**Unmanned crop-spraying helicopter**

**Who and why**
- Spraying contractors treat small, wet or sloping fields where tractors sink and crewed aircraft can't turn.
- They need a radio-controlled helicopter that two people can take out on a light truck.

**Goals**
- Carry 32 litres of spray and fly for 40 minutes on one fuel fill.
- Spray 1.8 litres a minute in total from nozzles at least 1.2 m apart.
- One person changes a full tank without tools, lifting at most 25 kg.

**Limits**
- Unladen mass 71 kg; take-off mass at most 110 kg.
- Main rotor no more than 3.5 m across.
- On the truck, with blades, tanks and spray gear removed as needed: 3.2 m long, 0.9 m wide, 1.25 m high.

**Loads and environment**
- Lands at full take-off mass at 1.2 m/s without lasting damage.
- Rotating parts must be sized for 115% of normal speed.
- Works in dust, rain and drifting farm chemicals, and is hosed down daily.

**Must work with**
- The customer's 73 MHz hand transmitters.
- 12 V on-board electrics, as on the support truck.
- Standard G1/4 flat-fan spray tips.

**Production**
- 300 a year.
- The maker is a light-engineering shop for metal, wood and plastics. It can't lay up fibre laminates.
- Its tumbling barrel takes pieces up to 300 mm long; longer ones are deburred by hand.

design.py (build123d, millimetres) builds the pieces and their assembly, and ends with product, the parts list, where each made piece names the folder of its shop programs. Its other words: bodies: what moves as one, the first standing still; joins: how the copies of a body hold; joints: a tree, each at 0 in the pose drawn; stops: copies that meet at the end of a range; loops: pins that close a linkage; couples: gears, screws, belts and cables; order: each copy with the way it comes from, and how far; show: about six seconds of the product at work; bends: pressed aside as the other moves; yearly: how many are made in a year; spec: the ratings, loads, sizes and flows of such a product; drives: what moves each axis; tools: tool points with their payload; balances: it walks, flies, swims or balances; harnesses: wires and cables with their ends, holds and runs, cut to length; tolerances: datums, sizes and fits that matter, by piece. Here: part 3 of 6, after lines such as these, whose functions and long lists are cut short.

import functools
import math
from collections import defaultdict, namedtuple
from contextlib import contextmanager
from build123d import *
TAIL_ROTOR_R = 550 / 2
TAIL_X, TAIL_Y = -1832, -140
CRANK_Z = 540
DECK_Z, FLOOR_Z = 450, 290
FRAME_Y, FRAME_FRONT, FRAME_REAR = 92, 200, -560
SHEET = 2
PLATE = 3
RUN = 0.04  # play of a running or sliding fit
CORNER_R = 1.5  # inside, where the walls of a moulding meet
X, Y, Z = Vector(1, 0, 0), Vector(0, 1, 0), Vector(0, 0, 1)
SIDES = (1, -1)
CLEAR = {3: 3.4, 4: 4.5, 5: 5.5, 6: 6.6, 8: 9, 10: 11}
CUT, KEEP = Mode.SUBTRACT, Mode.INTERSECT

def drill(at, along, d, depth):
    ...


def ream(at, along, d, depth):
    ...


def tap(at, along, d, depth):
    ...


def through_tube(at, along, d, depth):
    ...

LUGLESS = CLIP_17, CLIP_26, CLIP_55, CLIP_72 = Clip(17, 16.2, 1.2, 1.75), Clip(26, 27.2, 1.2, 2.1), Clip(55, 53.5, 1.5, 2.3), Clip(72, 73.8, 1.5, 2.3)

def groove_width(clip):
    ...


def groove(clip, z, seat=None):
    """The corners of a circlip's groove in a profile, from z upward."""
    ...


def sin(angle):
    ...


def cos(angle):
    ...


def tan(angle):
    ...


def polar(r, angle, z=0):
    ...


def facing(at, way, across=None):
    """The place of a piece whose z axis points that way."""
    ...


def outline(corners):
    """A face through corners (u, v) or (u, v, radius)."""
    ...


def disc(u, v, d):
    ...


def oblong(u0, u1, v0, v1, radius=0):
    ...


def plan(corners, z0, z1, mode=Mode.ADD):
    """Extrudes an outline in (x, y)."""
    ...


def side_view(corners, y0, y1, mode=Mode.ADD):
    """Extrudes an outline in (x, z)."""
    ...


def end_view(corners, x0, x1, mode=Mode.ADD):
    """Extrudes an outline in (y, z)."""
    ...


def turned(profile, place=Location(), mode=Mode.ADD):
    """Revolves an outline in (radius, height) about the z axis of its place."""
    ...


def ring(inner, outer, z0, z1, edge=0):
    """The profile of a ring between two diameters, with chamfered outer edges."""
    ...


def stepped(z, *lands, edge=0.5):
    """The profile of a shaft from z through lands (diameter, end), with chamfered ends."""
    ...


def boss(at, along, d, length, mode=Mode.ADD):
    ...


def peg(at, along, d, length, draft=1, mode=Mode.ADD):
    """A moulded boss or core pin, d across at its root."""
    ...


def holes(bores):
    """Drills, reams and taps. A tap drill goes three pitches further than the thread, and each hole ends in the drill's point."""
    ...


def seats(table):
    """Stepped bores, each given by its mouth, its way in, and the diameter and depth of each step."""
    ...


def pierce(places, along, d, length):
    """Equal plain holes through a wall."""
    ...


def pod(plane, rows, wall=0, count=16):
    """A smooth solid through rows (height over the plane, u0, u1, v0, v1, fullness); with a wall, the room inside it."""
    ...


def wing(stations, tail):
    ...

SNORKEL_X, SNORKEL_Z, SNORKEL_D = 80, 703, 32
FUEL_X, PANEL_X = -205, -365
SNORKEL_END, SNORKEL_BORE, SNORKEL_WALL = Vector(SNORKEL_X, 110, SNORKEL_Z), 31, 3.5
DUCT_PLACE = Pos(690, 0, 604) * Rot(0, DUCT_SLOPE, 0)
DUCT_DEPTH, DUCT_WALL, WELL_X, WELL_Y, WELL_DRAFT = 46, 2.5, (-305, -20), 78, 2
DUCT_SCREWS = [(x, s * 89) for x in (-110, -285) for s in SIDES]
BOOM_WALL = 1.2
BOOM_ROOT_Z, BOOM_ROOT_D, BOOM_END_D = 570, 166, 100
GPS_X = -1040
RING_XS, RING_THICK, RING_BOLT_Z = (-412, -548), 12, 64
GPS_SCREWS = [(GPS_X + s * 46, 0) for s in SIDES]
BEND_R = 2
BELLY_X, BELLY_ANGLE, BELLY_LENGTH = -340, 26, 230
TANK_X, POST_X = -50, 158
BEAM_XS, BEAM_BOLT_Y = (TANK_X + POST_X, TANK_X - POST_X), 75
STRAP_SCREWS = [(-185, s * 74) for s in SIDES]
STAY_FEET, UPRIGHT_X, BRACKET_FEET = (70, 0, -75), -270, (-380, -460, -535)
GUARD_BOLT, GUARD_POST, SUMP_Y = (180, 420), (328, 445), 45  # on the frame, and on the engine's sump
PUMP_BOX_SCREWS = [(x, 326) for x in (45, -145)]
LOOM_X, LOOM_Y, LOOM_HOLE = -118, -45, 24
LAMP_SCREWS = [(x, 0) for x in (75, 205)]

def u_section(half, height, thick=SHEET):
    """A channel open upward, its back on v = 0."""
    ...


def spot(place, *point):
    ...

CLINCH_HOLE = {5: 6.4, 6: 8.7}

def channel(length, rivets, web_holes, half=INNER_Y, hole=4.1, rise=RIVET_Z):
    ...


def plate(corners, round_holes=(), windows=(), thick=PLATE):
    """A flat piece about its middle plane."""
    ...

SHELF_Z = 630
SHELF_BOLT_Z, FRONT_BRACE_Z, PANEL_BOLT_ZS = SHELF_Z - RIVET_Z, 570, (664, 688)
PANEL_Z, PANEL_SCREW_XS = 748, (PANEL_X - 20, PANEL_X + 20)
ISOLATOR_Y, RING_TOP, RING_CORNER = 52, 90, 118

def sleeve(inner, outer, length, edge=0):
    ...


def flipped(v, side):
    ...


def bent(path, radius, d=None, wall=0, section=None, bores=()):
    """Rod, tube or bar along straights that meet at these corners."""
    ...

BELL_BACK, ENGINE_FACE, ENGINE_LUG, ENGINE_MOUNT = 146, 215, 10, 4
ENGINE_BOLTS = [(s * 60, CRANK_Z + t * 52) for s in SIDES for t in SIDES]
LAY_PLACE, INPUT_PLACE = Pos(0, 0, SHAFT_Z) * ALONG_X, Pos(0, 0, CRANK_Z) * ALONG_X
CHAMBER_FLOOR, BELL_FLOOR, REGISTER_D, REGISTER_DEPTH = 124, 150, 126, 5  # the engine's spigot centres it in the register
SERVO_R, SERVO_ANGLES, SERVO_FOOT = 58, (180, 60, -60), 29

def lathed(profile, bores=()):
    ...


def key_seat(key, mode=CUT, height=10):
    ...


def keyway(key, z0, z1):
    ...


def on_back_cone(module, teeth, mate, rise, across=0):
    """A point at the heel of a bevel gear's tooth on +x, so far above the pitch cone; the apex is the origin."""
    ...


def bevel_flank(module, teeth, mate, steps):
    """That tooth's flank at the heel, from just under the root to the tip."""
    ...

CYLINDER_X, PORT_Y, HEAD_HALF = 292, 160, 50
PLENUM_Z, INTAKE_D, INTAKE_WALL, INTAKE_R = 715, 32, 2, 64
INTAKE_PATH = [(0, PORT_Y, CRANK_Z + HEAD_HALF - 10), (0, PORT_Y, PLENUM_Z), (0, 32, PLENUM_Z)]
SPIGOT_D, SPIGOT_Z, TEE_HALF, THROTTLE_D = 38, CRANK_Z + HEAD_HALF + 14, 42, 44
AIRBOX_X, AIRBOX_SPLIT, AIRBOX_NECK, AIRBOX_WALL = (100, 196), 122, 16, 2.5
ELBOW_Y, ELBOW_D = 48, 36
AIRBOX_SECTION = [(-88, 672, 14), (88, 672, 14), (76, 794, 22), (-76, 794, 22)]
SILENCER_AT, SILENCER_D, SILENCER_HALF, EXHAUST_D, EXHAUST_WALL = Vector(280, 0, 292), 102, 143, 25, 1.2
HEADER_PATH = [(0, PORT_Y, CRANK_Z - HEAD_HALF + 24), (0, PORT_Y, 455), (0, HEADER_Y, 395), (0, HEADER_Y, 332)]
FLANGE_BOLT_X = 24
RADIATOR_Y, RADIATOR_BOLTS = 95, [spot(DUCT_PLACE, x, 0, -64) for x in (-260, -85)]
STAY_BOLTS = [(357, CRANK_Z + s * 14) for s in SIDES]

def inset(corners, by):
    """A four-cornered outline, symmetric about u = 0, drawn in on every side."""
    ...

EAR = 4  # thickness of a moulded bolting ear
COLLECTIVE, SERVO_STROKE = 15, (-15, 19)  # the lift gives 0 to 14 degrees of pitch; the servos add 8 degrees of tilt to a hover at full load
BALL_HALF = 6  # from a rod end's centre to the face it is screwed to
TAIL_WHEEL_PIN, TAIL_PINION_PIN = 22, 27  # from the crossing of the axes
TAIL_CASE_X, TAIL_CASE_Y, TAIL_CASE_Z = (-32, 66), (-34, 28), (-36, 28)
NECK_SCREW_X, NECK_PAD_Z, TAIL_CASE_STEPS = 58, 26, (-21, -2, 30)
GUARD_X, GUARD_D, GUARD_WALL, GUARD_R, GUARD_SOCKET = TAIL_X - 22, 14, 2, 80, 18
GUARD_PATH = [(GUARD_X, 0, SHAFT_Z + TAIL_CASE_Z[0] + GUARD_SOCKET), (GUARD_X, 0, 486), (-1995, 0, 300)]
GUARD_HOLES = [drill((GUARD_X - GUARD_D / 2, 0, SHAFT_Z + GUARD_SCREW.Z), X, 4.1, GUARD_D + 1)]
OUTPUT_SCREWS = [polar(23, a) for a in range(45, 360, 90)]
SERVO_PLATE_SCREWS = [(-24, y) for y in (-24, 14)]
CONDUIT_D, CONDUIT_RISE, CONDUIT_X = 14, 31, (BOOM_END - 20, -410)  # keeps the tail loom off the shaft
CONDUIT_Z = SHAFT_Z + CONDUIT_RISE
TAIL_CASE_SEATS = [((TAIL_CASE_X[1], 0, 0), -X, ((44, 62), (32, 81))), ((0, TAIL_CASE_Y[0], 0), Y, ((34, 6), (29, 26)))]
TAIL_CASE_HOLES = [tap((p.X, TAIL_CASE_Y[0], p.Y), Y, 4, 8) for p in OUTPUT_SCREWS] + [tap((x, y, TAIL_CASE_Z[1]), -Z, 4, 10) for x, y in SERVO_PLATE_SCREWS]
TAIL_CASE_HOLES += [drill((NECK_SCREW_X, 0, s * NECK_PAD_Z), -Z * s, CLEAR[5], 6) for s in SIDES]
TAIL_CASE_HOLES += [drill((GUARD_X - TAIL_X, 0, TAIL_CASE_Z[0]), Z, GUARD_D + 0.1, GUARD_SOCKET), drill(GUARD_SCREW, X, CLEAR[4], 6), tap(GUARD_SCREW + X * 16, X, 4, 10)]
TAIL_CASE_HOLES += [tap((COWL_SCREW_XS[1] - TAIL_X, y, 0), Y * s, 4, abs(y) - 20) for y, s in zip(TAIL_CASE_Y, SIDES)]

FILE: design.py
def make_tail_gearcase():
    with BuildPart() as case:
        (x0, x1), (y0, y1), (z0, z1), (back, keel, neck) = TAIL_CASE_X, TAIL_CASE_Y, TAIL_CASE_Z, TAIL_CASE_STEPS
        top = [(y1, -9, 4), (y1, 16, 4), (21, z1, 3), (y0, z1, 3), (y0, -z1, 3)]
        end_view([(-10, z0, 3), (10, z0, 3), (19, 12, 8), (19, z1, 1), (-30, z1, 2), (-30, 12, 8)], x0, back)
        end_view([*top, (-11, z0, 4), (11, z0, 4)], back, keel)
        end_view([*top, (10, -z1, 4)], keel, neck)
        half = [(y1, 7, 4), (9, NECK_PAD_Z, 4), (-9, NECK_PAD_Z, 4), (y0, 7, 4)]
        end_view(half + [(y, -z, r) for y, z, r in half[::-1]], neck, x1)
        seats(TAIL_CASE_SEATS)
        holes(TAIL_CASE_HOLES)
    return case.part


OUTPUT_QUILL = [(14.4, 30), (16.5, 30), (16.98, 30.5), (16.98, 34), (28, 34), (28, 38), (18, 38), (18, 67), (17, 68), (14.4, 68), (14, 67.6), (14, 60), (12, 60), (12, 41), (14, 41), (14, 30.4)]
OUTPUT_QUILL_HOLES = [drill(p + Z * 34, Z, CLEAR[4], 5) for p in OUTPUT_SCREWS]
OUTPUT_SHAFT = stepped(14, (8, 33), (12, 68), (16, 70), (12, -TAIL_Y + 12))
OUTPUT_SHAFT_HOLES = [ream((4, 0, TAIL_PINION_PIN), -X, 3, 9), ream(polar(6, 135, -TAIL_Y), -polar(1, 135), 4, 13)]


def make_output_quill():
    return lathed(OUTPUT_QUILL, OUTPUT_QUILL_HOLES)


def make_tail_output_shaft():
    return lathed(OUTPUT_SHAFT, OUTPUT_SHAFT_HOLES)


def make_tail_guard():
    return bent(GUARD_PATH, GUARD_R, GUARD_D, GUARD_WALL, bores=GUARD_HOLES)


# ---------------------------------------------------------------- tail rotor, drawn about its hub with z outboard
TAIL_PITCH, TAIL_SERVO_SWING = 7.5, 30  # the swing gives -10 to 26 degrees of pitch; there the blades' flattening moment asks 1.7 N m of the servo
TAIL_BALL, CROSSHEAD_Z, CROSSHEAD_HALF, PITCH_RING_Z, PITCH_RING_ARM = Vector(20, -23, 0), -45, 4.5, -57, 35
TAIL_BOLT_X, TAIL_GRIP_END, TAIL_GRIP_BORE, TAIL_GRIP_LIP, TAIL_FORK, TAIL_FORK_ROOT = 57, 65, 16, 13, 16.1, 38  # the bearings go in between the cheeks, which stay flat
TAIL_GRIP_HALF, TAIL_ROOT_HALF, TAIL_BUSH_D, TAIL_EYE_HALF, TAIL_SPINDLE_END = 13, 4, 9, 13, 30.6
TAIL_EYE_END, TAIL_EYE_NECK, TAIL_BLADE_EDGE = TAIL_BOLT_X - 2 * TAIL_BUSH_D, TAIL_BOLT_X + 11, 0.9  # the eye reaches two diameters inboard of its bush's centre
TAIL_STATIONS = [(TAIL_EYE_END - 2, 22, 66, 9.6), (TAIL_BOLT_X + 6, 22, 66, 9.6), (105, 14, 48, 3.5), (TAIL_ROTOR_R - 20, 14, 48, 2.7), (TAIL_ROTOR_R, 8, 38, 2.1)]
TAIL_BLADE_PLAN = [(TAIL_EYE_END, -TAIL_EYE_HALF, 10), (TAIL_EYE_NECK, -TAIL_EYE_HALF, 20), (113, -14.5), (TAIL_ROTOR_R + 1, -14.5), (TAIL_ROTOR_R + 1, 39), (113, 39), (TAIL_EYE_NECK, TAIL_EYE_HALF, 20), (TAIL_EYE_END, TAIL_EYE_HALF, 10)]
TAIL_BLADE_HOLES = [drill((TAIL_BOLT_X, 0, TAIL_ROOT_HALF), -Z, TAIL_BUSH_D + 0.1, 2 * TAIL_ROOT_HALF)]
TAIL_HUB = stepped(-TAIL_SPINDLE_END, (8, -15), (10.4, -12), (24, 12), (10.4, 15), (8, TAIL_SPINDLE_END), edge=0.3)
TAIL_HUB_HOLES = [ream((0, 12, 0), -Y, 12, 24), ream((12, 0, 0), -X, 4, 25)] + [tap((0, 0, s * TAIL_SPINDLE_END), -Z * s, 4, 11) for s in SIDES]
TAIL_GRIP_HOLES = [ream((TAIL_BOLT_X, 0, TAIL_GRIP_HALF), -Z, 6, 2 * TAIL_GRIP_HALF + 1), tap(TAIL_BALL + Y * BALL_HALF, Y, 4, 10.5)]
CROSSHEAD_FACE = TAIL_BALL.X - 4  # the links are hinged on it, and so carry the slider round with the hub
SLIDER_HOLES = [ream((0, 0, PITCH_RING_Z + 23), -Z, 12 + RUN, 29.5)] + [tap((s * CROSSHEAD_FACE, s * TAIL_BALL.Y, CROSSHEAD_Z), -X * s, 4, 10.5) for s in SIDES]
PITCH_BEARING_ZS, PITCH_COLLAR_Z, SLIDER_END = (PITCH_RING_Z - 2.5, PITCH_RING_Z + 4.5), PITCH_RING_Z + 7, PITCH_RING_Z - 5.5
PITCH_RING_SEATS = [((0, 0, PITCH_COLLAR_Z), -Z, ((26, PITCH_COLLAR_Z - PITCH_BEARING_ZS[0]), (23, 11.5)))]
PITCH_RING_GROOVE, SLIDER_GROOVE = groove(CLIP_26, PITCH_BEARING_ZS[1]), groove(CLIP_17, PITCH_BEARING_ZS[0] - groove_width(CLIP_17))
PITCH_RING_HOLES = [tap((-PITCH_RING_ARM, 0, PITCH_RING_Z), X, 4, 8)]
TAIL_SERVO_AT, SERVO_HORN_R = Vector(-63, -14, 0), 14


def make_tail_hub():
    return lathed(TAIL_HUB, TAIL_HUB_HOLES)


def make_tail_grip():
    with BuildPart() as grip:
        plan([(13, -17, 1), (25, -17, 1), (30, -11, 5), (TAIL_GRIP_END, -11, 4), (TAIL_GRIP_END, 11, 4), (13, 11, 1)], -TAIL_GRIP_HALF, TAIL_GRIP_HALF)
        plan(oblong(10, 34, -20, -11), 5, TAIL_GRIP_HALF, CUT)
        plan(oblong(10, 34, -20, -11), -TAIL_GRIP_HALF, -5, CUT)
        plan(oblong(TAIL_FORK_ROOT, TAIL_GRIP_END, -12, 12), -TAIL_FORK / 2, TAIL_FORK / 2, CUT)
        seats([((TAIL_GRIP_END, 0, 0), -X, ((TAIL_GRIP_BORE, TAIL_GRIP_END - 15), (TAIL_GRIP_LIP, TAIL_GRIP_END - 13)))])
        holes(TAIL_GRIP_HOLES)
    return grip.part


def make_tail_blade():
    with BuildPart() as blade:
        wing(TAIL_STATIONS, TAIL_BLADE_EDGE)
        plan(TAIL_BLADE_PLAN, -TAIL_ROOT_HALF, TAIL_ROOT_HALF, KEEP)
        holes(TAIL_BLADE_HOLES)
    return blade.part


def make_pitch_slider():
    with BuildPart() as slider:
        half = [(7, -11, 4.5), (7, -28, 1), (CROSSHEAD_FACE, -28, 1), (CROSSHEAD_FACE, 0, 10), (6, 11, 8)]
        plan(half + [(-x, -y, r) for x, y, r in half], CROSSHEAD_Z - CROSSHEAD_HALF, CROSSHEAD_Z + CROSSHEAD_HALF)
        boss((0, 0, PITCH_BEARING_ZS[1]), Z, 19.5, 4)
        boss((0, 0, SLIDER_END), Z, 17, 28.5)
        turned(SLIDER_GROOVE, mode=CUT)
        holes(SLIDER_HOLES)
    return slider.part


def make_pitch_ring():
    with BuildPart() as collar:
        plan([(17, -17, 16), (17, 17, 16), (-12, 17, 16), (-PITCH_RING_ARM, 4.5, 1), (-PITCH_RING_ARM, -4.5, 1), (-12, -17, 16)], PITCH_RING_Z - 4, PITCH_RING_Z + 4)
        boss((0, 0, PITCH_COLLAR_Z), -Z, 32, 4)
        seats(PITCH_RING_SEATS)
        turned(PITCH_RING_GROOVE, mode=CUT)
        holes(PITCH_RING_HOLES)
    return collar.part


TAIL_SERVO_SCREWS = [TAIL_SERVO_AT + Vector(x, 0) for x in (15, -35)]


def make_servo_plate():
    x, y = TAIL_SERVO_AT.X, TAIL_SERVO_AT.Y
    return plate([(-16, -30, 4), (-16, 22, 4), (-40, 22, 6), (x - 42, 4, 4), (x - 42, -30, 4)], [*((x, y, CLEAR[4]) for x, y in SERVO_PLATE_SCREWS), *((p.X, p.Y, CLEAR[4]) for p in TAIL_SERVO_SCREWS)], [oblong(x - 30.3, x + 10.3, y - 10.3, y + 10.3, 1)], SHEET)


AERIAL_FOOT, AERIAL_TIP, ROD_TIP = Vector(-1876, 70, 534), Vector(-1958, 97, 1108), Vector(-1397, 75, 253)
ROD_FOOT = AERIAL_FOOT + Vector(14, 0, -8)


def make_aerial_mount():
    with BuildPart() as mount:
        plan([(GUARD_X + 13, -13, 12), (GUARD_X + 13, 20, 20), (AERIAL_FOOT.X + 28, AERIAL_FOOT.Y + 11, 6), (AERIAL_FOOT.X - 13, AERIAL_FOOT.Y + 11, 8), (GUARD_X - 13, -13, 12)], 516, 544)
        boss((GUARD_X, 0, 510), Z, GUARD_D + 0.2, 40, CUT)
        for foot, tip in ((AERIAL_FOOT, AERIAL_TIP), (ROD_FOOT, ROD_TIP)):
            boss(foot, tip - foot, 9.2, 40, CUT)
    return mount.part


# ---------------------------------------------------------------- sprayer; a tank and its cradle are drawn about the middle of the tank's floor, the body toward -y
TRAY = 6
TANK_Y, TANK_Z, TANK_WALL = 330, FLOOR_Z + TRAY, 3
TANK_ROWS = [(0, -105, 105, -72, 72, 2.6), (16, -136, 136, -102, 102, 2.7), (58, -164, 164, -128, 128, 2.8), (170, -178, 178, -143, 143, 2.8), (226, -168, 168, -136, 136, 2.7), (256, -134, 134, -118, 118, 2.3), (272, -104, 104, -102, 102, 2)]
TANK_NECK_D, TANK_TOP, TANK_MOUTH, CAP_PITCH = 194, 322, 170, 3
TANK_THREAD, TANK_SEAM = (TANK_NECK_D, CAP_PITCH, TANK_TOP - 16, TANK_TOP), TANK_TOP - 25
TANK_NECK = [(82.5, TANK_SEAM - 3), (TANK_MOUTH / 2 - 0.2, TANK_SEAM - 3), (TANK_MOUTH / 2 - 0.2, TANK_SEAM), (93.5, TANK_SEAM), (93.5, TANK_THREAD[2]), (TANK_NECK_D / 2, TANK_THREAD[2]), (TANK_NECK_D / 2, TANK_TOP - 3.5), (93.5, TANK_TOP), (82.5, TANK_TOP)]
TANK_SCREWS, OUTLET_Y = [(s * 70, 0) for s in SIDES], -40
TANK_SLIP = 1.5  # each way in the slots of the tray, for the moulding's shrinkage
INSERTS = {4: (6, 8), 6: (9, 12)}  # thread: outside and length of a heat-set insert; each sits in a blind moulded pocket, so the wet wall stays whole
TANK_POCKETS, TANK_HOLES = [(x, y, 6) for x, y in TANK_SCREWS], [drill((0, OUTLET_Y, 0), Z, 16, 5)]
POST_Y, HOOP_D, HOOP_WALL, HOOP_R = -110, 14, 2, 42
BEAM, BEAM_WALL, BEAM_R, BEAM_HALF = 20, 3, 3.5, 265  # each tray rests on the beams' ends, so that its welded posts are pulled and not bent
SOCKET_Z = -TRAY - BEAM
HOOP_PATH = [(POST_X, POST_Y, SOCKET_Z - 21), (POST_X, POST_Y, 297), (POST_X - 60, -58, 389), (60 - POST_X, -58, 389), (-POST_X, POST_Y, 297), (-POST_X, POST_Y, SOCKET_Z - 21)]
HOOP_HOLES = [drill((s * POST_X, POST_Y + HOOP_D / 2, SOCKET_Z - PLATE - 3), -Y, 5.1, HOOP_D + 1) for s in SIDES]  # for the lock pins under the socket plate
PIN_DRAW = 65  # a lock pin is drawn out past the end of its beam
ARM_D, ARM_WALL, ARM_R, ARM_BOLTS, SOCKET_BOLT_Y = 16, 1, 100, (120, 170), 196
ARM_PATH = [(0, 105, 0), (0, 305, 0), (0, 672, 54)]
ARM_HOLES = [drill((ARM_D / 2, y, 0), -X, CLEAR[5], ARM_D + 1) for y in ARM_BOLTS]
ARM_PLUG = stepped(ARM_PATH[0][1] - 12, (ARM_D, ARM_PATH[0][1]), (ARM_D - 2 * ARM_WALL - 0.2, ARM_BOLTS[1] + 10))  # the bolts clamp the thin tube on to it
ARM_PLUG_HOLES = [drill((ARM_D / 2 - ARM_WALL - 0.1, 0, y), -X, CLEAR[5], ARM_D) for y in ARM_BOLTS]
BEAM_HOLES = [hole for s in SIDES for hole in (*through_tube((0, s * BEAM_BOLT_Y, -BEAM / 2), Z, 6, BEAM), *through_tube((0, s * SOCKET_BOLT_Y, BEAM / 2), -Z, 5, BEAM), drill((0, s * (TANK_Y + POST_Y), BEAM / 2), -Z, HOOP_D + 0.5, BEAM + 1))]
BEAM_HOLES += [hole for y in ARM_BOLTS for hole in through_tube((BEAM / 2, y, 0), -X, 5, BEAM)]


def vessel(rows, neck, top, wall, floor, pockets):
    """A pod with a neck, closed; with a wall, the room inside it."""
    r, shoulder, blend = neck / 2 - wall, rows[-1][0] - wall, 3 + 0.6 * wall
    with BuildPart() as tank:
        add(pod(Plane.XY, rows, wall, 24))
        plan(oblong(-200, 200, -200, 200), floor, shoulder, KEEP)
        turned([(0, shoulder - 5), (r + blend, shoulder - 5), (r + blend, shoulder), (r, shoulder + blend), (r, top - wall, 6 - wall), (0, top - wall)])
        for x, y, size in pockets:
            d, depth = INSERTS[size]
            side, crown = d / 2 + floor, depth + 1 + floor
            foot = [(side + wall, 0), (side + wall, floor), (side, floor, wall / 2)] if wall else [(side, 0)]
            turned([(0, 0), *foot, (side, crown, 1 + floor), (0, crown)], Pos(x, y), CUT)
    return tank.part


def tank_body(wall=0):
    return vessel(TANK_ROWS, TANK_NECK_D - 2, TANK_SEAM, wall, wall, TANK_POCKETS)


def make_chemical_tank():
    outside, room = tank_body(), tank_body(TANK_WALL)
    with BuildPart() as tank:
        add(outside)
        add(room, mode=CUT)
        boss((0, 0, TANK_SEAM), -Z, TANK_MOUTH, 5, CUT)
        holes(TANK_HOLES)
    return tank.part


def make_tank_neck():
    return lathed(TANK_NECK)


CAP_WALL, CAP_SKIRT, THREAD_STOCK, VENT_D = 3, 2.2, 1.7, 3
GASKET, SQUEEZED = 2, 1.6  # flat rubber, free and as fitted
TANK_CAP = (TANK_NECK_D, 28, 18)  # neck, height of the skirt, ribs


def cap_body(neck, height, ribs, knob=0):
    """A screw cap's outside; its inner face lies on z = 0."""
    r = neck / 2 + CAP_SKIRT
    with BuildPart() as cap:
        turned([(0, -height), (r + 0.5, -height), (r, CAP_WALL, 3), (0, CAP_WALL)])
        add([Solid.make_cone(2.3, 1.9, height - 1, Plane(polar(r - 0.6, 360 * k / ribs, -height))) for k in range(ribs)])
        if knob:
            turned([(0, 0), (knob / 2 + 2, 0), (knob / 2, 17, 3), (0, 17)])
    return cap.part


def screw_cap(neck, height, ribs, knob=0, blank=False):
    """The blank is the moulding before its thread is chased."""
    outside, r = cap_body(neck, height, ribs, knob), neck / 2
    floor = r - THREAD_STOCK - height * tan(0.6)
    with BuildPart() as cap:
        add(outside)
        turned([(0, 0), (floor, 0), *([(r - THREAD_STOCK, -height)] if blank else [(floor, -1), (r, -1), (r, -height)]), (0, -height)], mode=CUT)
        if knob:
            peg((0, 0, 0), Z, knob - 2, 14, 7, CUT)
        boss((r / 2, 0, 0), Z, VENT_D, CAP_WALL, CUT)  # seat of the vent valve
    return cap.part


def make_tank_cap():
    return screw_cap(*TANK_CAP)


def make_tank_hoop():
    return bent(HOOP_PATH, HOOP_R, HOOP_D, HOOP_WALL, bores=HOOP_HOLES)


def make_tank_tray():
    x = POST_X + 13
    half = [(52, 20, 15), (56, -28, 30), (126, POST_Y - 13, 10), (x, POST_Y - 13, 10), (x, POST_Y + 13, 10), (96, 48, 20)]
    blank = plate(half + [(-u, v, r) for u, v, r in half[::-1]], [(s * POST_X, POST_Y, HOOP_D + 0.2) for s in SIDES], thick=TRAY)
    with BuildPart() as tray:
        add(blank)
        with BuildSketch(), Locations(*TANK_SCREWS):
            SlotCenterToCenter(2 * TANK_SLIP, CLEAR[6])
        extrude(amount=TRAY, both=True, mode=CUT)
    return tray.part


def make_socket_plate():
    x, y = POST_X + 12, SOCKET_BOLT_Y - TANK_Y
    edge = [(x, y - 9, 6), (x, POST_Y + 14, 6), (40, POST_Y + 14, 15), (18, OUTLET_Y + 18, 12), (-18, OUTLET_Y + 18, 12), (-40, POST_Y + 14, 15), (-x, POST_Y + 14, 6), (-x, y - 9, 6)]
    return plate(edge, [*((s * POST_X, POST_Y, HOOP_D + 1) for s in SIDES), *((s * POST_X, y, CLEAR[5]) for s in SIDES), (0, OUTLET_Y, 20.2)])


def make_sprayer_beam():
    with BuildPart() as beam:
        side_view(oblong(-BEAM / 2, BEAM / 2, -BEAM / 2, BEAM / 2, BEAM_R), -BEAM_HALF, BEAM_HALF)
        side_view(oblong(BEAM_WALL - BEAM / 2, BEAM / 2 - BEAM_WALL, BEAM_WALL - BEAM / 2, BEAM / 2 - BEAM_WALL, BEAM_R - BEAM_WALL), -BEAM_HALF, BEAM_HALF, CUT)
        holes(BEAM_HOLES)
    return beam.part


def make_spray_arm():
    return bent(ARM_PATH, ARM_R, ARM_D, ARM_WALL, bores=ARM_HOLES)


def make_arm_plug():
    return lathed(ARM_PLUG, ARM_PLUG_HOLES)


PUMP_BOX_X, PUMP_BOX_Z, PUMP_BOX_ENDS = (-170, 70), (172, 336), 286
PUMP_X, PUMP_SCREW_Z = -70, 196
PUMP_SCREWS = [(PUMP_X + s * 30, PUMP_SCREW_Z) for s in SIDES]
ISOLATOR_H = 30
DRIVER_AT = Vector(-50, 0, PUMP_BOX_Z[0] + SHEET + ISOLATOR_H)  # the pump board has a sealed case like the flight board's
PUMP_LEAD, SPRAYER_SOCKET_Z, SPRAYER_SOCKET_HOLE = (50, 226), 225, LOOM_HOLE + 0.4
PUMP_BOX_SIDE_HOLES = [*((x, z, CLEAR[6]) for x, z in PUMP_BOX_SCREWS), *((x, z, CLINCH_HOLE[5]) for x, z in PUMP_SCREWS), (*PUMP_LEAD, LOOM_HOLE)]
PUMP_BOX_FLOOR_HOLES = [(DRIVER_AT.X + x - sum(RING_XS) / 2, s * ISOLATOR_Y, CLEAR[5]) for x in RING_XS for s in SIDES]
PUMP_BOX_END_Y, PUMP_BOX_STEP = FRAME_Y - 3, 6


def make_pump_box():
    (x0, x1), (z0, z1) = PUMP_BOX_X, PUMP_BOX_Z
    with BuildPart() as tray:
        end_view([(c[0], c[1] + z0, *c[2:]) for c in u_section(FRAME_Y + SHEET, z1 - z0)], x0, x1)
        side_view([(c[0] + (x0 + x1) / 2, c[1] + z0, *c[2:]) for c in u_section((x1 - x0) / 2 + PUMP_BOX_STEP, PUMP_BOX_ENDS - z0)], -PUMP_BOX_END_Y, PUMP_BOX_END_Y)
        extrude([Plane.XZ * disc(*hole) for hole in PUMP_BOX_SIDE_HOLES], FRAME_Y + SHEET, both=True, mode=CUT)
        extrude([Pos(0, 0, z0) * disc(*hole) for hole in PUMP_BOX_FLOOR_HOLES], SHEET, mode=CUT)
        boss((x0 - PUMP_BOX_STEP, 0, SPRAYER_SOCKET_Z), X, SPRAYER_SOCKET_HOLE, SHEET, CUT)
    return tray.part


# ---------------------------------------------------------------- fuel tank, drawn about the middle of its floor
FUEL_ROWS = [(0, -95, 86, -64, 64, 3), (24, -114, 104, -80, 80, 3), (70, -118, 114, -85, 85, 3), (120, -120, 120, -122, 122, 3), (152, -100, 102, -98, 98, 2.6), (172, -56, 56, -54, 54, 2)]
FUEL_NECK_D, FUEL_TOP, FUEL_MOUTH = 84, 204, 66
FUEL_PUMP_AT, FUEL_PUMP_TURN, FUEL_FLANGE_D, FUEL_FLANGE = Vector(25, 30, 0), Rot(0, 0, 25), 60, 4
FUEL_FLANGE_SCREWS = [polar(24, a) for a in range(45, 360, 90)]
FUEL_FLANGE_HOLE, FUEL_WASHER = 5.5, 0.8  # wide holes under washers let the M4 screws follow the moulding's shrinkage
FUEL_CAP = (FUEL_NECK_D, 18, 10, 22)
FUEL_THREAD, FUEL_WALL = (FUEL_NECK_D, CAP_PITCH, FUEL_TOP - 23, FUEL_TOP - 2), 4
FUEL_FLOOR = 3.6  # a flat gathers less powder in the mould than the curved walls
FUEL_SCREWS = [(-56, 30), (-56, -30), (48, -30)]

FUEL_POCKETS = [(x, y, 6) for x, y in FUEL_SCREWS] + [(p.X, p.Y, 4) for p in (FUEL_PUMP_AT + spot(FUEL_PUMP_TURN, *q) for q in FUEL_FLANGE_SCREWS)]
FUEL_HOLES = [drill(FUEL_PUMP_AT, Z, 25.5, 6)]  # clears the pump; the screws place it, and its O-ring seals on the floor
# The shelf lies under the tank's floor; each of its cheeks has two bolts on an upright, one above the other
SHELF_X, SHELF_LENGTH, SHELF_DEPTH = -296, 166, 72
SHELF_CHEEK = [(0, 0), (SHELF_LENGTH, 0), (SHELF_LENGTH, 18, 4), (42, SHELF_DEPTH, 8), (0, SHELF_DEPTH, 8)]
SHELF_BOLTS = [(UPRIGHT_X - SHELF_X, SHELF_Z - z, CLEAR[6]) for z in (SHELF_BOLT_Z, FRONT_BRACE_Z)]
SHELF_SCREWS = [Vector(FUEL_X + x - SHELF_X, -y) for x, y in FUEL_SCREWS]
SHELF_FIX, SHELF_SLIP = SHELF_SCREWS[1], 2  # one round hole fixes the tank; two slots point at it, and take up the moulding's shrinkage each way
SHELF_HOLES = [(SHELF_FIX.X, SHELF_FIX.Y, CLEAR[6]), (FUEL_X + FUEL_PUMP_AT.X - SHELF_X, -FUEL_PUMP_AT.Y, FUEL_FLANGE_D + 2 * SHELF_SLIP + 1)]
SHELF_SLOTS = [[p + (p - SHELF_FIX).normalized() * s * SHELF_SLIP for s in SIDES] for p in SHELF_SCREWS if p != SHELF_FIX]


def fuel_body(wall=0):
    return vessel(FUEL_ROWS, FUEL_NECK_D, FUEL_TOP, wall, min(wall, FUEL_FLOOR), FUEL_POCKETS)


def make_fuel_tank():
    outside, room = fuel_body(), fuel_body(FUEL_WALL)
    with BuildPart() as tank:
        add(outside)
        add(room, mode=CUT)
        boss((0, 0, FUEL_TOP), -Z, FUEL_MOUTH, 6, CUT)
        holes(FUEL_HOLES)
    return tank.part


def make_fuel_cap():
    return screw_cap(*FUEL_CAP)


def make_tank_shelf():
    with BuildPart() as shelf:
        end_view(u_section(FRAME_Y, SHELF_DEPTH), 0, SHELF_LENGTH)
        side_view(SHELF_CHEEK, -FRAME_Y, FRAME_Y, KEEP)
        extrude([Plane.XZ * disc(*hole) for hole in SHELF_BOLTS], FRAME_Y, both=True, mode=CUT)
        extrude([disc(*hole) for hole in SHELF_HOLES], SHEET, mode=CUT)
        with BuildSketch():
            for a, b in SHELF_SLOTS:
                SlotCenterPoint((a + b) / 2, b, CLEAR[6])
        extrude(amount=SHEET, mode=CUT)
    return shelf.part


# ---------------------------------------------------------------- electrics
BATTERY_X, BATTERY = STRAP_SCREWS[0][0], (70, 113, 85)
STRAP_HALF, STRAP_FOOT, STRAP_W, STRAP_TOP = BATTERY[1] / 2 + 1, 84, 24, BATTERY[2] + 4  # it squeezes 6 of foam on to the battery
AVIONICS_AT = Vector(sum(RING_XS) / 2, 0, BOOM_ROOT_Z + RING_TOP + SHEET + ISOLATOR_H)
AVIONICS_PLAN = [(80, -62, 8), (80, 62, 8), (0, 74, 60), (-80, 62, 8), (-80, -62, 8), (0, -74, 60)]
AVIONICS_H, AVIONICS_WALL, AVIONICS_PIP = 30, 2.5, 3.5  # pips under the floor: one for each board screw, one for the gate
AVIONICS_FEET = [(x - AVIONICS_AT.X, s * ISOLATOR_Y) for x in RING_XS for s in SIDES]
AVIONICS_LID_SCREWS = [(s * 40, t * 74) for s in SIDES for t in SIDES]
AVIONICS_PORTS, AVIONICS_PORT_Z = [(80, -26), (80, 0), (80, 26), (-80, 0)], 22  # notches in the rim for the looms
STATIC_PORT = (64, 0, 0)  # lets the barometer feel the outside air, through a membrane
BOARD, BOARD_Z = (104, 90), 7
BOARD_HOLES = [(s * 47, t * 40) for s in SIDES for t in SIDES]
PANEL_TOP, PANEL_HALF, PANEL_LENGTH = 790, 54, 72
SWITCH_YS = (-30, 0, 30)
SWITCH_PANEL = (PANEL_LENGTH, [x - PANEL_X + PANEL_LENGTH / 2 for x in PANEL_SCREW_XS], [(PANEL_LENGTH / 2, y, 12) for y in SWITCH_YS], PANEL_HALF, CLEAR[4], PANEL_TOP - PANEL_Z)


def make_battery_strap():
    top, t, r = STRAP_TOP, SHEET, BEND_R
    half = [(STRAP_HALF, top, r), (STRAP_HALF, 0, r + t), (STRAP_FOOT, 0), (STRAP_FOOT, t), (STRAP_HALF + t, t, r), (STRAP_HALF + t, top + t, r + t)]
    with BuildPart() as strap:
        end_view(half + [(-c[0], *c[1:]) for c in half[::-1]], -STRAP_W / 2, STRAP_W / 2)
        pierce([(0, y, 0) for _, y in STRAP_SCREWS], Z, CLEAR[5], t)
    return strap.part


def avionics_section(z, by):
    return Pos(0, 0, z) * outline([(x - math.copysign(by, x) * bool(x), y - math.copysign(by, y), r - by) for x, y, r in AVIONICS_PLAN])


def avionics_body():
    with BuildPart() as case:
        loft([avionics_section(0, 1), avionics_section(AVIONICS_H, 0)])
        fillet(case.faces().sort_by(Axis.Z)[0].edges(), CORNER_R + AVIONICS_WALL)
        for x, y in AVIONICS_LID_SCREWS:
            peg((x, y, AVIONICS_H), -Z, 16, EAR, 3)
        for x, y in (*BOARD_HOLES, (0, 0)):
            peg((x, y, 0), -Z, 6, AVIONICS_PIP, 2)
    return case.part


def port_notch(y):
    return [(y - 8, AVIONICS_H), (y - 7, AVIONICS_PORT_Z - 6, 6), (y + 7, AVIONICS_PORT_Z - 6, 6), (y + 8, AVIONICS_H)]


def make_avionics_case():
    outside = avionics_body()
    with BuildPart() as case:
        add(outside)
        loft([avionics_section(3, 3.4), avionics_section(AVIONICS_H, AVIONICS_WALL)], mode=CUT)
        for x, y in BOARD_HOLES:
            peg((x, y, 3), Z, 6.5, BOARD_Z - 3, 2)
        fillet(case.edges().filter_by_position(Axis.Z, 2.9, 3.1), CORNER_R)
        pierce([(x, y, BOARD_Z) for x, y in BOARD_HOLES], -Z, 2.3, 8.6)
        pierce([(x, y, AVIONICS_H) for x, y in AVIONICS_LID_SCREWS], -Z, CLEAR[4], EAR)
        pierce([(x, y, 0) for x, y in AVIONICS_FEET], Z, CLEAR[5], 3)
        for x, y in AVIONICS_PORTS:
            end_view(port_notch(y), x - 6, x + 6, CUT)
        boss(STATIC_PORT, Z, 4, 3, CUT)
    return case.part


def make_avionics_gasket():
    with BuildPart() as gasket:
        plan(AVIONICS_PLAN, 0, GASKET)
        extrude([disc(x, y, 16) for x, y in AVIONICS_LID_SCREWS], GASKET)
        extrude(avionics_section(0, 5), GASKET, mode=CUT)
        pierce([(x, y, 0) for x, y in AVIONICS_LID_SCREWS], Z, CLEAR[4], GASKET)
    return gasket.part


def avionics_dome(wall=0):
    return Solid.make_loft([(Pos(0, 0, z - wall) * outline(oblong(by - 72, 72 - by, by - 54, 54 - by, 22 - by))).outer_wire() for z, by in ((3, wall / 2), (13, 8 + wall / 2))])


def make_avionics_lid():
    with BuildPart() as lid:
        plan(AVIONICS_PLAN, 0, 3)
        extrude([disc(x, y, 16) for x, y in AVIONICS_LID_SCREWS], 3)
        add(avionics_dome())
        add(avionics_dome(3), mode=CUT)
        _, brim, ceiling, _ = lid.faces().filter_by(Axis.Z).sort_by(Axis.Z)
        fillet(brim.inner_wires()[0].edges() + ceiling.edges(), CORNER_R)
        underside, *_, top = lid.faces().filter_by(Axis.Z).sort_by(Axis.Z)
        fillet(underside.inner_wires()[0].edges() + top.edges(), CORNER_R + 3)
        pierce([(x, y, 0) for x, y in AVIONICS_LID_SCREWS], Z, CLEAR[4], 3)
    return lid.part


def make_switch_panel():
    return channel(*SWITCH_PANEL)


def make_panel_spacer():
    return sleeve(5, 10, FRAME_Y + PLATE - PANEL_HALF)


def board():
    with BuildPart() as laminate:
        plan(oblong(-BOARD[0] / 2, BOARD[0] / 2, -BOARD[1] / 2, BOARD[1] / 2), 0, 1.6)
        pierce([(x, y, 0) for x, y in BOARD_HOLES], Z, 3.2, 1.6)
    return laminate.part


def make_flight_board():
    return board()


def make_pump_board():
    return board()


# ---------------------------------------------------------------- standard parts
CAP_HEAD = {3: 5.5, 4: 7, 5: 8.5, 6: 10, 8: 13, 10: 16, 12: 18}
LOCK_NUT = {4: (7, 3.2, 5), 5: (8, 4.7, 6.2), 6: (10, 5.2, 7), 8: (13, 6.8, 9.2), 10: (16, 8.4, 11.4), 12: (18, 10.8, 14.4)}  # across flats, hexagon, height
BEARINGS = {688: (8, 16, 5), 6001: (12, 28, 8), 6002: (15, 32, 9), 6003: (17, 35, 10), 6004: (20, 42, 12), 6006: (30, 55, 13), 6204: (20, 47, 14), "NUP205": (25, 52, 15), 6206: (30, 62, 16), 3803: (17, 26, 7), 6811: (55, 72, 9)}
THRUST_BEARINGS = {51203: (17, 35, 12, 35), "F8": (8, 16, 5, 15.8)}  # bore, outside, height, outside of the shaft washer


def hexagon(flats, z0, z1, mode=Mode.ADD):
    return plan([tuple(polar(flats / 2 / cos(30), a))[:2] for a in range(0, 360, 60)], z0, z1, mode)


def screw_shape(standard, d, length):
    r = d / 2
    head = {"ISO4762": lambda: [(CAP_HEAD[d] / 2, 0), (CAP_HEAD[d] / 2, 0.9 * d), (0.45 * CAP_HEAD[d], d)],
            "ISO7380": lambda: [(0.95 * d, 0), (0.95 * d, 0.08 * d), (0.8 * d, 0.3 * d), (0.42 * d, 0.55 * d)],
            "TAPPING": lambda: [(0.95 * d, 0), (0.95 * d, 0.48 * d), (0.62 * d, 0.83 * d)]}[standard]()
    tip = [(0.1 * d, -length), (r, 0.8 * d - length)] if standard == "TAPPING" else [(0.8 * r, -length), (r, 0.1 * d - length)]
    with BuildPart() as piece:
        turned([(0, -length), *tip, (r, 0), *head, (0, head[-1][1])])
        hexagon((0.8 if standard == "ISO4762" else 0.6) * d, 0.45 * head[-1][1], d, CUT)
    return piece.part


def nut_shape(d):
    flats, high, top = LOCK_NUT[d]
    with BuildPart() as piece:
        hexagon(flats, 0, high)
        turned([(0, high), (0.47 * flats, high), (0.4 * flats, top), (0, top)])
        boss((0, 0, 0), Z, d, top, CUT)
    return piece.part


def panel_nut_shape(d):
    with BuildPart() as piece:
        hexagon(d + 4, 0, d / 4)
        boss((0, 0, 0), Z, d, d / 4, CUT)
    return piece.part


def stack(z, *lands, bore=0, socket=0):
    """A round part from z through lands (diameter, end)."""
    points = [(bore / 2, z)]
    for d, end in lands:
        points += [(d / 2, z), (d / 2, end)]
        z = end
    with BuildPart() as piece:
        turned([*points, (bore / 2, z)])
        if socket:
            hexagon(socket, z - 2.5, z, CUT)
    return piece.part


def key_shape(key):
    with BuildPart() as piece:
        key_seat(key, Mode.ADD, key.h)
    return piece.part


def ball_shape(d, bore, width, neck=0):
    with BuildPart() as ball:
        Sphere(d / 2)
        plan(oblong(-d, d, -d, d), -width / 2, width / 2, KEEP)
        if neck:
            boss((0, 0, -width / 2), Z, neck, width)
        boss((0, 0, -d), Z, bore, 2 * d, CUT)
    return ball.part


def eye_shape(outer, width, shank=0, length=0, ball=0, bore=0):
    """The ring of a rod end or an eye bolt, its shank along x."""
    with BuildPart() as eye:
        boss((0, 0, -width / 2), Z, outer, width)
        if shank:
            boss((outer / 2 - 1, 0, 0), X, shank, length + 1 - outer / 2)
        if ball:
            Sphere(ball / 2 + 0.03, mode=CUT)
        if ball and shank:
            boss((length, 0, 0), -X, 4, 12, CUT)
        if bore:
            boss((0, 0, -width), Z, bore, 2 * width, CUT)
    return eye.part


def pipe_clip_shape():
    with BuildPart() as clip:
        boss((0, 0, 0), Z, CONDUIT_D + 5, 20)
        plan([(0, -4), (14, -4), (14, -16), (22, -16), (22, 16), (14, 16), (14, 4), (0, 4)], 0, 20)
        boss((BOOM_ROOT_Z - CONDUIT_Z, 0, 0), Z, BOOM_ROOT_D - 2 * BOOM_WALL - 0.1, 20, KEEP)
        boss((0, 0, 0), Z, CONDUIT_D, 20, CUT)
    return clip.part


def bearing_nut_shape():
    with BuildPart() as piece:
        turned([(15, 0), (22.5, 0), (22.5, 5), (19, 7), (15, 7)])
        extrude([Rot(0, 0, a) * outline(oblong(20.5, 24, -2.5, 2.5)) for a in range(0, 360, 90)], 7, mode=CUT)
    return piece.part


def circlip_shape(clip):
    inner, outer = sorted((clip.groove, clip.groove + math.copysign(2 * clip.width, clip.d - clip.groove)))
    with BuildPart() as piece:
        turned(ring(inner, outer, 0, clip.thick))
        plan(oblong(0, outer, -clip.d / 18, clip.d / 18), 0, clip.thick, CUT)
    return piece.part


def torus_shape(radius, wire):
    with BuildPart() as piece:
        Torus(radius, wire / 2)
    return piece.part


def bevel_gear(module, teeth, mate, face, bore, hub, front, back, key=None, pin=None, web=0, phase=0):
    """A gear maker's bored bevel gear, about its apex, with a tooth on +x."""
    side, near = bevel_flank(module, teeth, mate, 2), 1 - 2 * face / (module * math.hypot(teeth, mate))
    heel = [flipped(p, s) for s in SIDES for p in side[::s]]
    tooth = Solid.make_loft([Wire.make_polygon([p * k for p in heel]) for k in (0.998, near + 0.002)], ruled=True)
    root, under = (on_back_cone(module, teeth, mate, -depth * module) for depth in (1.25, 2.2))
    rim = [(under.X, under.Z), (under.X - web, under.Z + web), (hub / 2, under.Z + web)] if web else [(hub / 2, under.Z)]
    with BuildPart() as gear:
        turned([(bore / 2, front), (under.X * near - 0.2, front), (root.X * near, root.Z * near), (root.X, root.Z), *rim, (hub / 2, back), (bore / 2, back)])
        add([tooth.rotate(Axis.Z, 360 * (k + phase) / teeth) for k in range(teeth)], clean=False)
        if key:
            keyway(key, front - 5, back)
        if pin:
            boss((-hub, 0, pin[0]), X, pin[1], 2 * hub, CUT)
    return gear.part


# ---------------------------------------------------------------- bought units
BOTTLE_FOOT = Vector(262, 118, CRANK_Z + 62)
ENGINE_HOLES = [tap((SILENCER_AT.X + t * FLANGE_BOLT_X, s * PORT_Y, CRANK_Z - HEAD_HALF), Z, 6, 14) for s in SIDES for t in SIDES]
ENGINE_HOLES += [tap((x, s * RADIATOR_Y, z), -Y * s, 6, 14) for x, z in STAY_BOLTS for s in SIDES] + [tap(BOTTLE_FOOT, -Z, 6, 14)]
ENGINE_HOLES += [tap((GUARD_POST[0], s * SUMP_Y, GUARD_POST[1]), -Y * s, 8, 18) for s in SIDES]
RADIATOR_HOLES = [tap((x, y, -DUCT_DEPTH), -Z, 4, 10) for x, y in DUCT_SCREWS] + [tap(spot(DUCT_PLACE.inverse(), *p) + Y * s * RADIATOR_Y, -Y * s, 6, 10) for p in RADIATOR_BOLTS for s in SIDES]
RADIATOR_PORTS = [(-335, -45, -96), (-40, 55, -96)]
OVERFLOW_PORT, BOTTLE_PORT = Vector(-336, RADIATOR_Y + 12, -63), Vector(-36, 22, 113)
WATER_PORTS = [(337, -45, CRANK_Z + 86), (425, 22, CRANK_Z - 20)]
BUTTERFLY_X, FUEL_PORT = 236, Vector(28, 0, -11)
SERVO_TOP, SERVO_EYE = 106, 132


# Keyed sockets: the plug that fits, the middle of the mouth, the way out, the way along the pins, the plug's section and depth
Socket = namedtuple("Socket", "plug at out row size")
DT_12, SEALED_2, SEALED_3, MICRO_8 = ("Deutsch 12", (33.5, 16, 14)), ("Superseal 2", (14, 13, 12)), ("Superseal 3", (20, 13, 12)), ("Micro-Fit 2x4", (13, 8, 9))
DT_8, ROUND_3, ROUND_4 = ("Deutsch 8", (24.5, 16, 14)), ("M8 3", (11, 11, 7)), ("M8 4", (11, 11, 7))


def socket(kind, at, out, row):
    return Socket(kind[0], Vector(at), out, row, kind[1])


ENGINE_SOCKETS = [socket(DT_12, (234, -92, CRANK_Z), -X, Z), socket(SEALED_3, (235, 92, CRANK_Z), -X, Z)]
CONTROLLER_SOCKETS = [socket(DT_12, (44, 30, 13), X, Y), socket(MICRO_8, (-42, 28, 13), -X, Y)]
REGULATOR_SOCKETS = [socket(SEALED_3, (44, -23, 10), X, Y), socket(SEALED_2, (-44, -22, 10), -X, Y)]
SERVO_SOCKETS = [socket(SEALED_3, (6, s * 24, 50), Y * s, Z) for s in SIDES]
THROTTLE_SOCKET, TAIL_SERVO_SOCKET = socket(ROUND_3, (13, 16, 42), Y, X), socket(ROUND_3, (0, 12, 8), Y, Z)
FUEL_PUMP_SOCKET, SPRAY_PUMP_SOCKET, LAMP_SOCKET = socket(SEALED_2, (0, 0, -20), -Z, X), socket(SEALED_2, (-42, 40, -16), Z, X), socket(ROUND_3, (86, 24, -10), -X, Y)
RECEIVER_SOCKET = socket(ROUND_4, (37, 0, 15), X, Y)
SPRAYER_SOCKET = socket(DT_8, (0, 0, 20), Z, X)


def sockets(table):
    for _, at, out, row, (wide, high, deep) in table:
        for by, mode in ((2, Mode.ADD), (0.3, CUT)):
            extrude(Plane(at, x_dir=row, z_dir=out) * outline(oblong(-wide / 2 - by, wide / 2 + by, -high / 2 - by, high / 2 + by, (high / 2 + by - 0.1) * (wide == high))), -deep - 2.5 * by, mode=mode)
        if high > 10:
            extrude(Plane(at, x_dir=row, z_dir=out) * outline(oblong(-0.6, 0.6, -high / 2 - 1, 0)), -deep - 2)  # polarising rib


def fuel_pump_shape():
    body = stack(-16, (26, -FUEL_FLANGE), (FUEL_FLANGE_D, 0), (24, 12), (21, 34))
    with BuildPart() as pump:
        add(body)
        boss(FUEL_PORT, -X, 7, FUEL_PORT.X)
        pierce(FUEL_FLANGE_SCREWS, -Z, FUEL_FLANGE_HOLE, FUEL_FLANGE)
        turned(ring(27, 33.6, -1.9, 0), mode=CUT)
        sockets([FUEL_PUMP_SOCKET])
    return pump.part


def engine_shape():
    with BuildPart() as engine:
        turned([(11.2, ENGINE_FACE), (68, ENGINE_FACE), (68, 365, 8), (58, 365), (56, 398, 14), (0, 398), (0, 380), (11.2, 380)], INPUT_PLACE)
        turned(ring(REGISTER_D - 8, REGISTER_D - RUN, ENGINE_FACE - REGISTER_DEPTH + 1, ENGINE_FACE + 1, 0.5), INPUT_PLACE)
        for y, z in ENGINE_BOLTS:
            boss((ENGINE_FACE, y, z), X, 26, ENGINE_LUG)
        plan(oblong(235, 355, -SUMP_Y, SUMP_Y, 14), CRANK_Z - 108, CRANK_Z - 40)  # sump
        boss((238, 0, CRANK_Z + 90), X, 56, 96)  # starter
        boss((390, 22, CRANK_Z - 20), X, 44, 20)  # water pump
        boss(WATER_PORTS[1], -X, 18, 20)
        boss(WATER_PORTS[0], -Z, 18, 48)
        for s in SIDES:
            span = lambda a, b: sorted((s * a, s * b))
            boss((CYLINDER_X, s * 50, CRANK_Z), Y * s, 84, 90)
            side_view(oblong(CYLINDER_X - 52, CYLINDER_X + 52, CRANK_Z - HEAD_HALF, CRANK_Z + HEAD_HALF, 8), *span(136, 184))
            rocker = [Plane.XZ.offset(-s * y) * outline(oblong(CYLINDER_X - 48 + by, CYLINDER_X + 48 - by, CRANK_Z - 46 + by, CRANK_Z + 20 - by, 16)) for y, by in ((184, 0), (212, 8))]
            loft(rocker)
            boss((CYLINDER_X, s * 184, CRANK_Z + 35), Y * s, 22, 26)  # coil on the plug
            boss((CYLINDER_X + 34, s * PORT_Y, CRANK_Z + HEAD_HALF), Z, 16, 24)  # injector
            side_view(oblong(325, 368, CRANK_Z - 24, CRANK_Z + 24, 8), *span(70, RADIATOR_Y))
            pushrods = [Solid.make_cylinder(7, 100, Plane((CYLINDER_X + dx, s * 40, CRANK_Z - 36), z_dir=Y * s)) for dx in (-26, 26)]
            add(pushrods)
        boss(BOTTLE_FOOT, -Z, 18, 45)
        for s in SIDES:
            boss((CYLINDER_X, s * PORT_Y, SPIGOT_Z), -Z, SPIGOT_D, 16)
            boss((CYLINDER_X, s * PORT_Y, INTAKE_PATH[0][2]), Z, INTAKE_D + 0.6, 30, CUT)
            boss((SILENCER_AT.X, s * PORT_Y, HEADER_PATH[0][2] + 1), -Z, EXHAUST_D + 0.3, 30, CUT)
        pierce([(ENGINE_FACE, y, z) for y, z in ENGINE_BOLTS], X, CLEAR[8], ENGINE_LUG)
        holes(ENGINE_HOLES)
        sockets(ENGINE_SOCKETS)
    return engine.part


def radiator_shape():
    top = -DUCT_DEPTH
    with BuildPart() as radiator:
        side_view(oblong(-350, -25, top - 34, top, 8), -RADIATOR_Y, RADIATOR_Y)
        extrude([Pos(0, 0, top) * outline(oblong(-318, -57, y - 2, y + 2)) for y in range(-72, 73, 9)], -34, mode=CUT)
        for port in RADIATOR_PORTS:
            boss(port, Z, 18, 20)
        boss(OVERFLOW_PORT, -Y, 6, 14)
        holes(RADIATOR_HOLES)
    return radiator.part


def throttle_body_shape():
    """About the butterfly's middle."""
    tee = CYLINDER_X - BUTTERFLY_X
    with BuildPart() as body:
        boss((-38, 0, 0), X, THROTTLE_D, tee + 38)
        boss((tee, -28, 0), Y, 46, 56)
        boss((tee, -TEE_HALF, 0), Y, SPIGOT_D, 2 * TEE_HALF)
        plan(oblong(-10, 26, -14, 14, 4), 18, 54)  # servo
        boss((-38, 0, 0), X, 34, tee + 38, CUT)
        boss((tee, -TEE_HALF, 0), Y, INTAKE_D + 0.6, 2 * TEE_HALF, CUT)
        boss((0, 0, -21), Z, 6.05, 60, CUT)
        sockets([THROTTLE_SOCKET])
    return body.part


def butterfly_shape():
    with BuildPart() as butterfly:
        boss((0, 0, -20.9), Z, 6, 59.8)
        boss(polar(-0.5, 45), polar(1, 45), 33.4, 1)
    return butterfly.part


def bottle_shape():
    with BuildPart() as bottle:
        plan(oblong(-62, -10, -24, 24, 12), 0, 105)
        fillet(bottle.edges().group_by(Axis.Z)[-1], 10)
        boss((-36, 0, 100), Z, 26, 22)
        boss((-36, 0, 122), Z, 32, 10)
        boss(BOTTLE_PORT, -Y, 6, 14)
        plan(oblong(-14, 9, -9, 9, 4), 0, 4)
        boss((0, 0, 0), Z, CLEAR[6], 4, CUT)
    return bottle.part


def elbow_shape():
    """From the airbox's lid to the snorkel, which presses on its mouth when the cover is shut."""
    return bent([(AIRBOX_X[0] + 8, ELBOW_Y, 0), (SNORKEL_X, ELBOW_Y, 0), (SNORKEL_X, SNORKEL_END.Y + 0.4, 0)], ELBOW_D / 2 + 1, ELBOW_D, 3)


def air_filter_shape():
    with BuildPart() as element:
        end_view(inset(AIRBOX_SECTION, 3), AIRBOX_SPLIT - 3, AIRBOX_SPLIT + 12)
    return element.part


def linear_servo_shape():
    with BuildPart() as servo:
        plan(oblong(-14, 12, -35, 35, 5), 0, 5)
        plan(oblong(-15, 19, -22, 22, 6), 0, 86)
        boss((0, 0, 0), Z, 26, SERVO_TOP)
        boss((0, 0, 20), Z, 10.05, SERVO_TOP, CUT)
        pierce([(0, s * SERVO_FOOT, 0) for s in SIDES], Z, CLEAR[5], 5)
        sockets(SERVO_SOCKETS)
    return servo.part


def servo_rod_shape():
    with BuildPart() as rod:
        boss((0, 0, 20 - SERVO_STROKE[0]), Z, 10, SERVO_EYE - 28 + SERVO_STROKE[0])
        side_view([(4, SERVO_EYE - 11), (4, SERVO_EYE - 8), (-BALL_HALF, SERVO_EYE - 8), (-BALL_HALF, SERVO_EYE + 5), (-13, SERVO_EYE + 5), (-13, SERVO_EYE - 11)], -4.5, 4.5)
        boss((0, 0, SERVO_EYE), -X, 4, 14, CUT)
    return rod.part


def tail_servo_shape():
    """Hangs output down from its flange on z = 0."""
    with BuildPart() as servo:
        plan(oblong(-30, 10, -10, 10, 1.5), -16, 16)
        plan(oblong(-40, 20, -9, 9, 2), 0, 3)
        pierce([p - TAIL_SERVO_AT for p in TAIL_SERVO_SCREWS], Z, CLEAR[4], 3)
        boss((0, 0, -16), Z, 6.05, 12, CUT)
        sockets([TAIL_SERVO_SOCKET])
    return servo.part


def servo_horn_shape():
    with BuildPart() as horn:
        plan(oblong(-6, SERVO_HORN_R + 5, -5, 5, 4), -26, -19)
        boss((0, 0, -19), Z, 6, 14.9)
        boss((SERVO_HORN_R, 0, -26), Z, 4, 7, CUT)
    return horn.part


def flanged_unit(length, width, height, holes_at, plugs, fins=0):
    """A sealed box on a foot with two holes."""
    with BuildPart() as unit:
        plan(oblong(-holes_at - 7, holes_at + 7, -10, 10, 5), 0, 4)
        plan(oblong(-length / 2, length / 2, -width / 2, width / 2, 6), 0, height)
        pierce([(s * holes_at, 0, 0) for s in SIDES], Z, CLEAR[5], 4)
        if fins:
            extrude([Pos(8 * k - 4 * (fins - 1), 0, height) * outline(oblong(-2.5, 2.5, -width, width)) for k in range(fins)], -10, mode=CUT)
        sockets(plugs)
    return unit.part


BATTERY_POSTS = [tap((24, s * 44, BATTERY[2]), -Z, 5, 9) for s in SIDES]


def battery_shape():
    with BuildPart() as battery:
        plan(oblong(-BATTERY[0] / 2, BATTERY[0] / 2, -BATTERY[1] / 2, BATTERY[1] / 2, 3), 0, BATTERY[2])
        end_view(oblong(-BATTERY[1] / 2, BATTERY[1] / 2, -5, BATTERY[2], 3), -40, 40, KEEP)
        holes(BATTERY_POSTS)
    return battery.part


FUSE_EAR, FUSE_LEADS = 2, Vector(44, 0, 14)


def fuse_holder_shape():
    """About the screw of the battery strap's left foot, which also holds its ear."""
    with BuildPart() as holder:
        plan(oblong(STRAP_W / 2 + 2, FUSE_LEADS.X, -14, 14, 3), 0, 20)
        plan(oblong(STRAP_W / 2 + 5, FUSE_LEADS.X - 3, -12, 12, 3), 20, 32)
        plan(oblong(-7, STRAP_W, -6, 6, 5), SHEET, SHEET + FUSE_EAR)
        boss((0, 0, SHEET), Z, CLEAR[5], FUSE_EAR, CUT)
    return holder.part


def main_switch_shape():
    toggle = stack(-SHEET, (12, 7), (5, 20))
    with BuildPart() as switch:
        add(toggle)
        plan(oblong(-17, 17, -14, 14, 2), -24, -SHEET)
    return switch.part


def sprayer_socket_shape():
    body = stack(-10, (LOOM_HOLE, 0), (36, 4))
    with BuildPart() as receptacle:
        add(body)
        sockets([SPRAYER_SOCKET])
    return receptacle.part


def port_blank_shape():
    x, y = AVIONICS_PORTS[1]
    with BuildPart() as blank:
        end_view(port_notch(y), x - 4, x + 1)
    return blank.part


def satellite_aerial_shape():
    with BuildPart() as aerial:
        plan(oblong(-56, 56, -35, 35, 28), 0, 4)
        turned([(0, 0), (35, 0), (34, 24, 12), (0, 26)])
        pierce([(x - GPS_X, y, 0) for x, y in GPS_SCREWS], Z, CLEAR[4], 4)
        sockets([RECEIVER_SOCKET])
    return aerial.part


def lamp_shape():
    """In the belly plate's frame."""
    with BuildPart() as lamp:
        plan(oblong(LAMP_SCREWS[0][0] - 9, LAMP_SCREWS[1][0] + 9, -14, 14, 6), -3, 0)
        side_view([(88, 0), (192, 0), (166, -54, 6), (88, -16, 6)], -36, 36)
        turned([(0, -3), (24, -3), (22, 9, 6), (0, 11)], facing((178, 0, -29), (cos(BELLY_ANGLE), 0, -sin(BELLY_ANGLE))))
        pierce([(x, y, 0) for x, y in LAMP_SCREWS], -Z, CLEAR[5], 3)
        sockets([LAMP_SOCKET])
    return lamp.part


PUMP_PORTS = [(26, 80, -50), (48, 80, -50)]  # in, out
NOZZLE_DOWN = Vector(0, sin(6), -cos(6))
NOZZLE_PORT = NOZZLE_DOWN * 62 - Y * 23
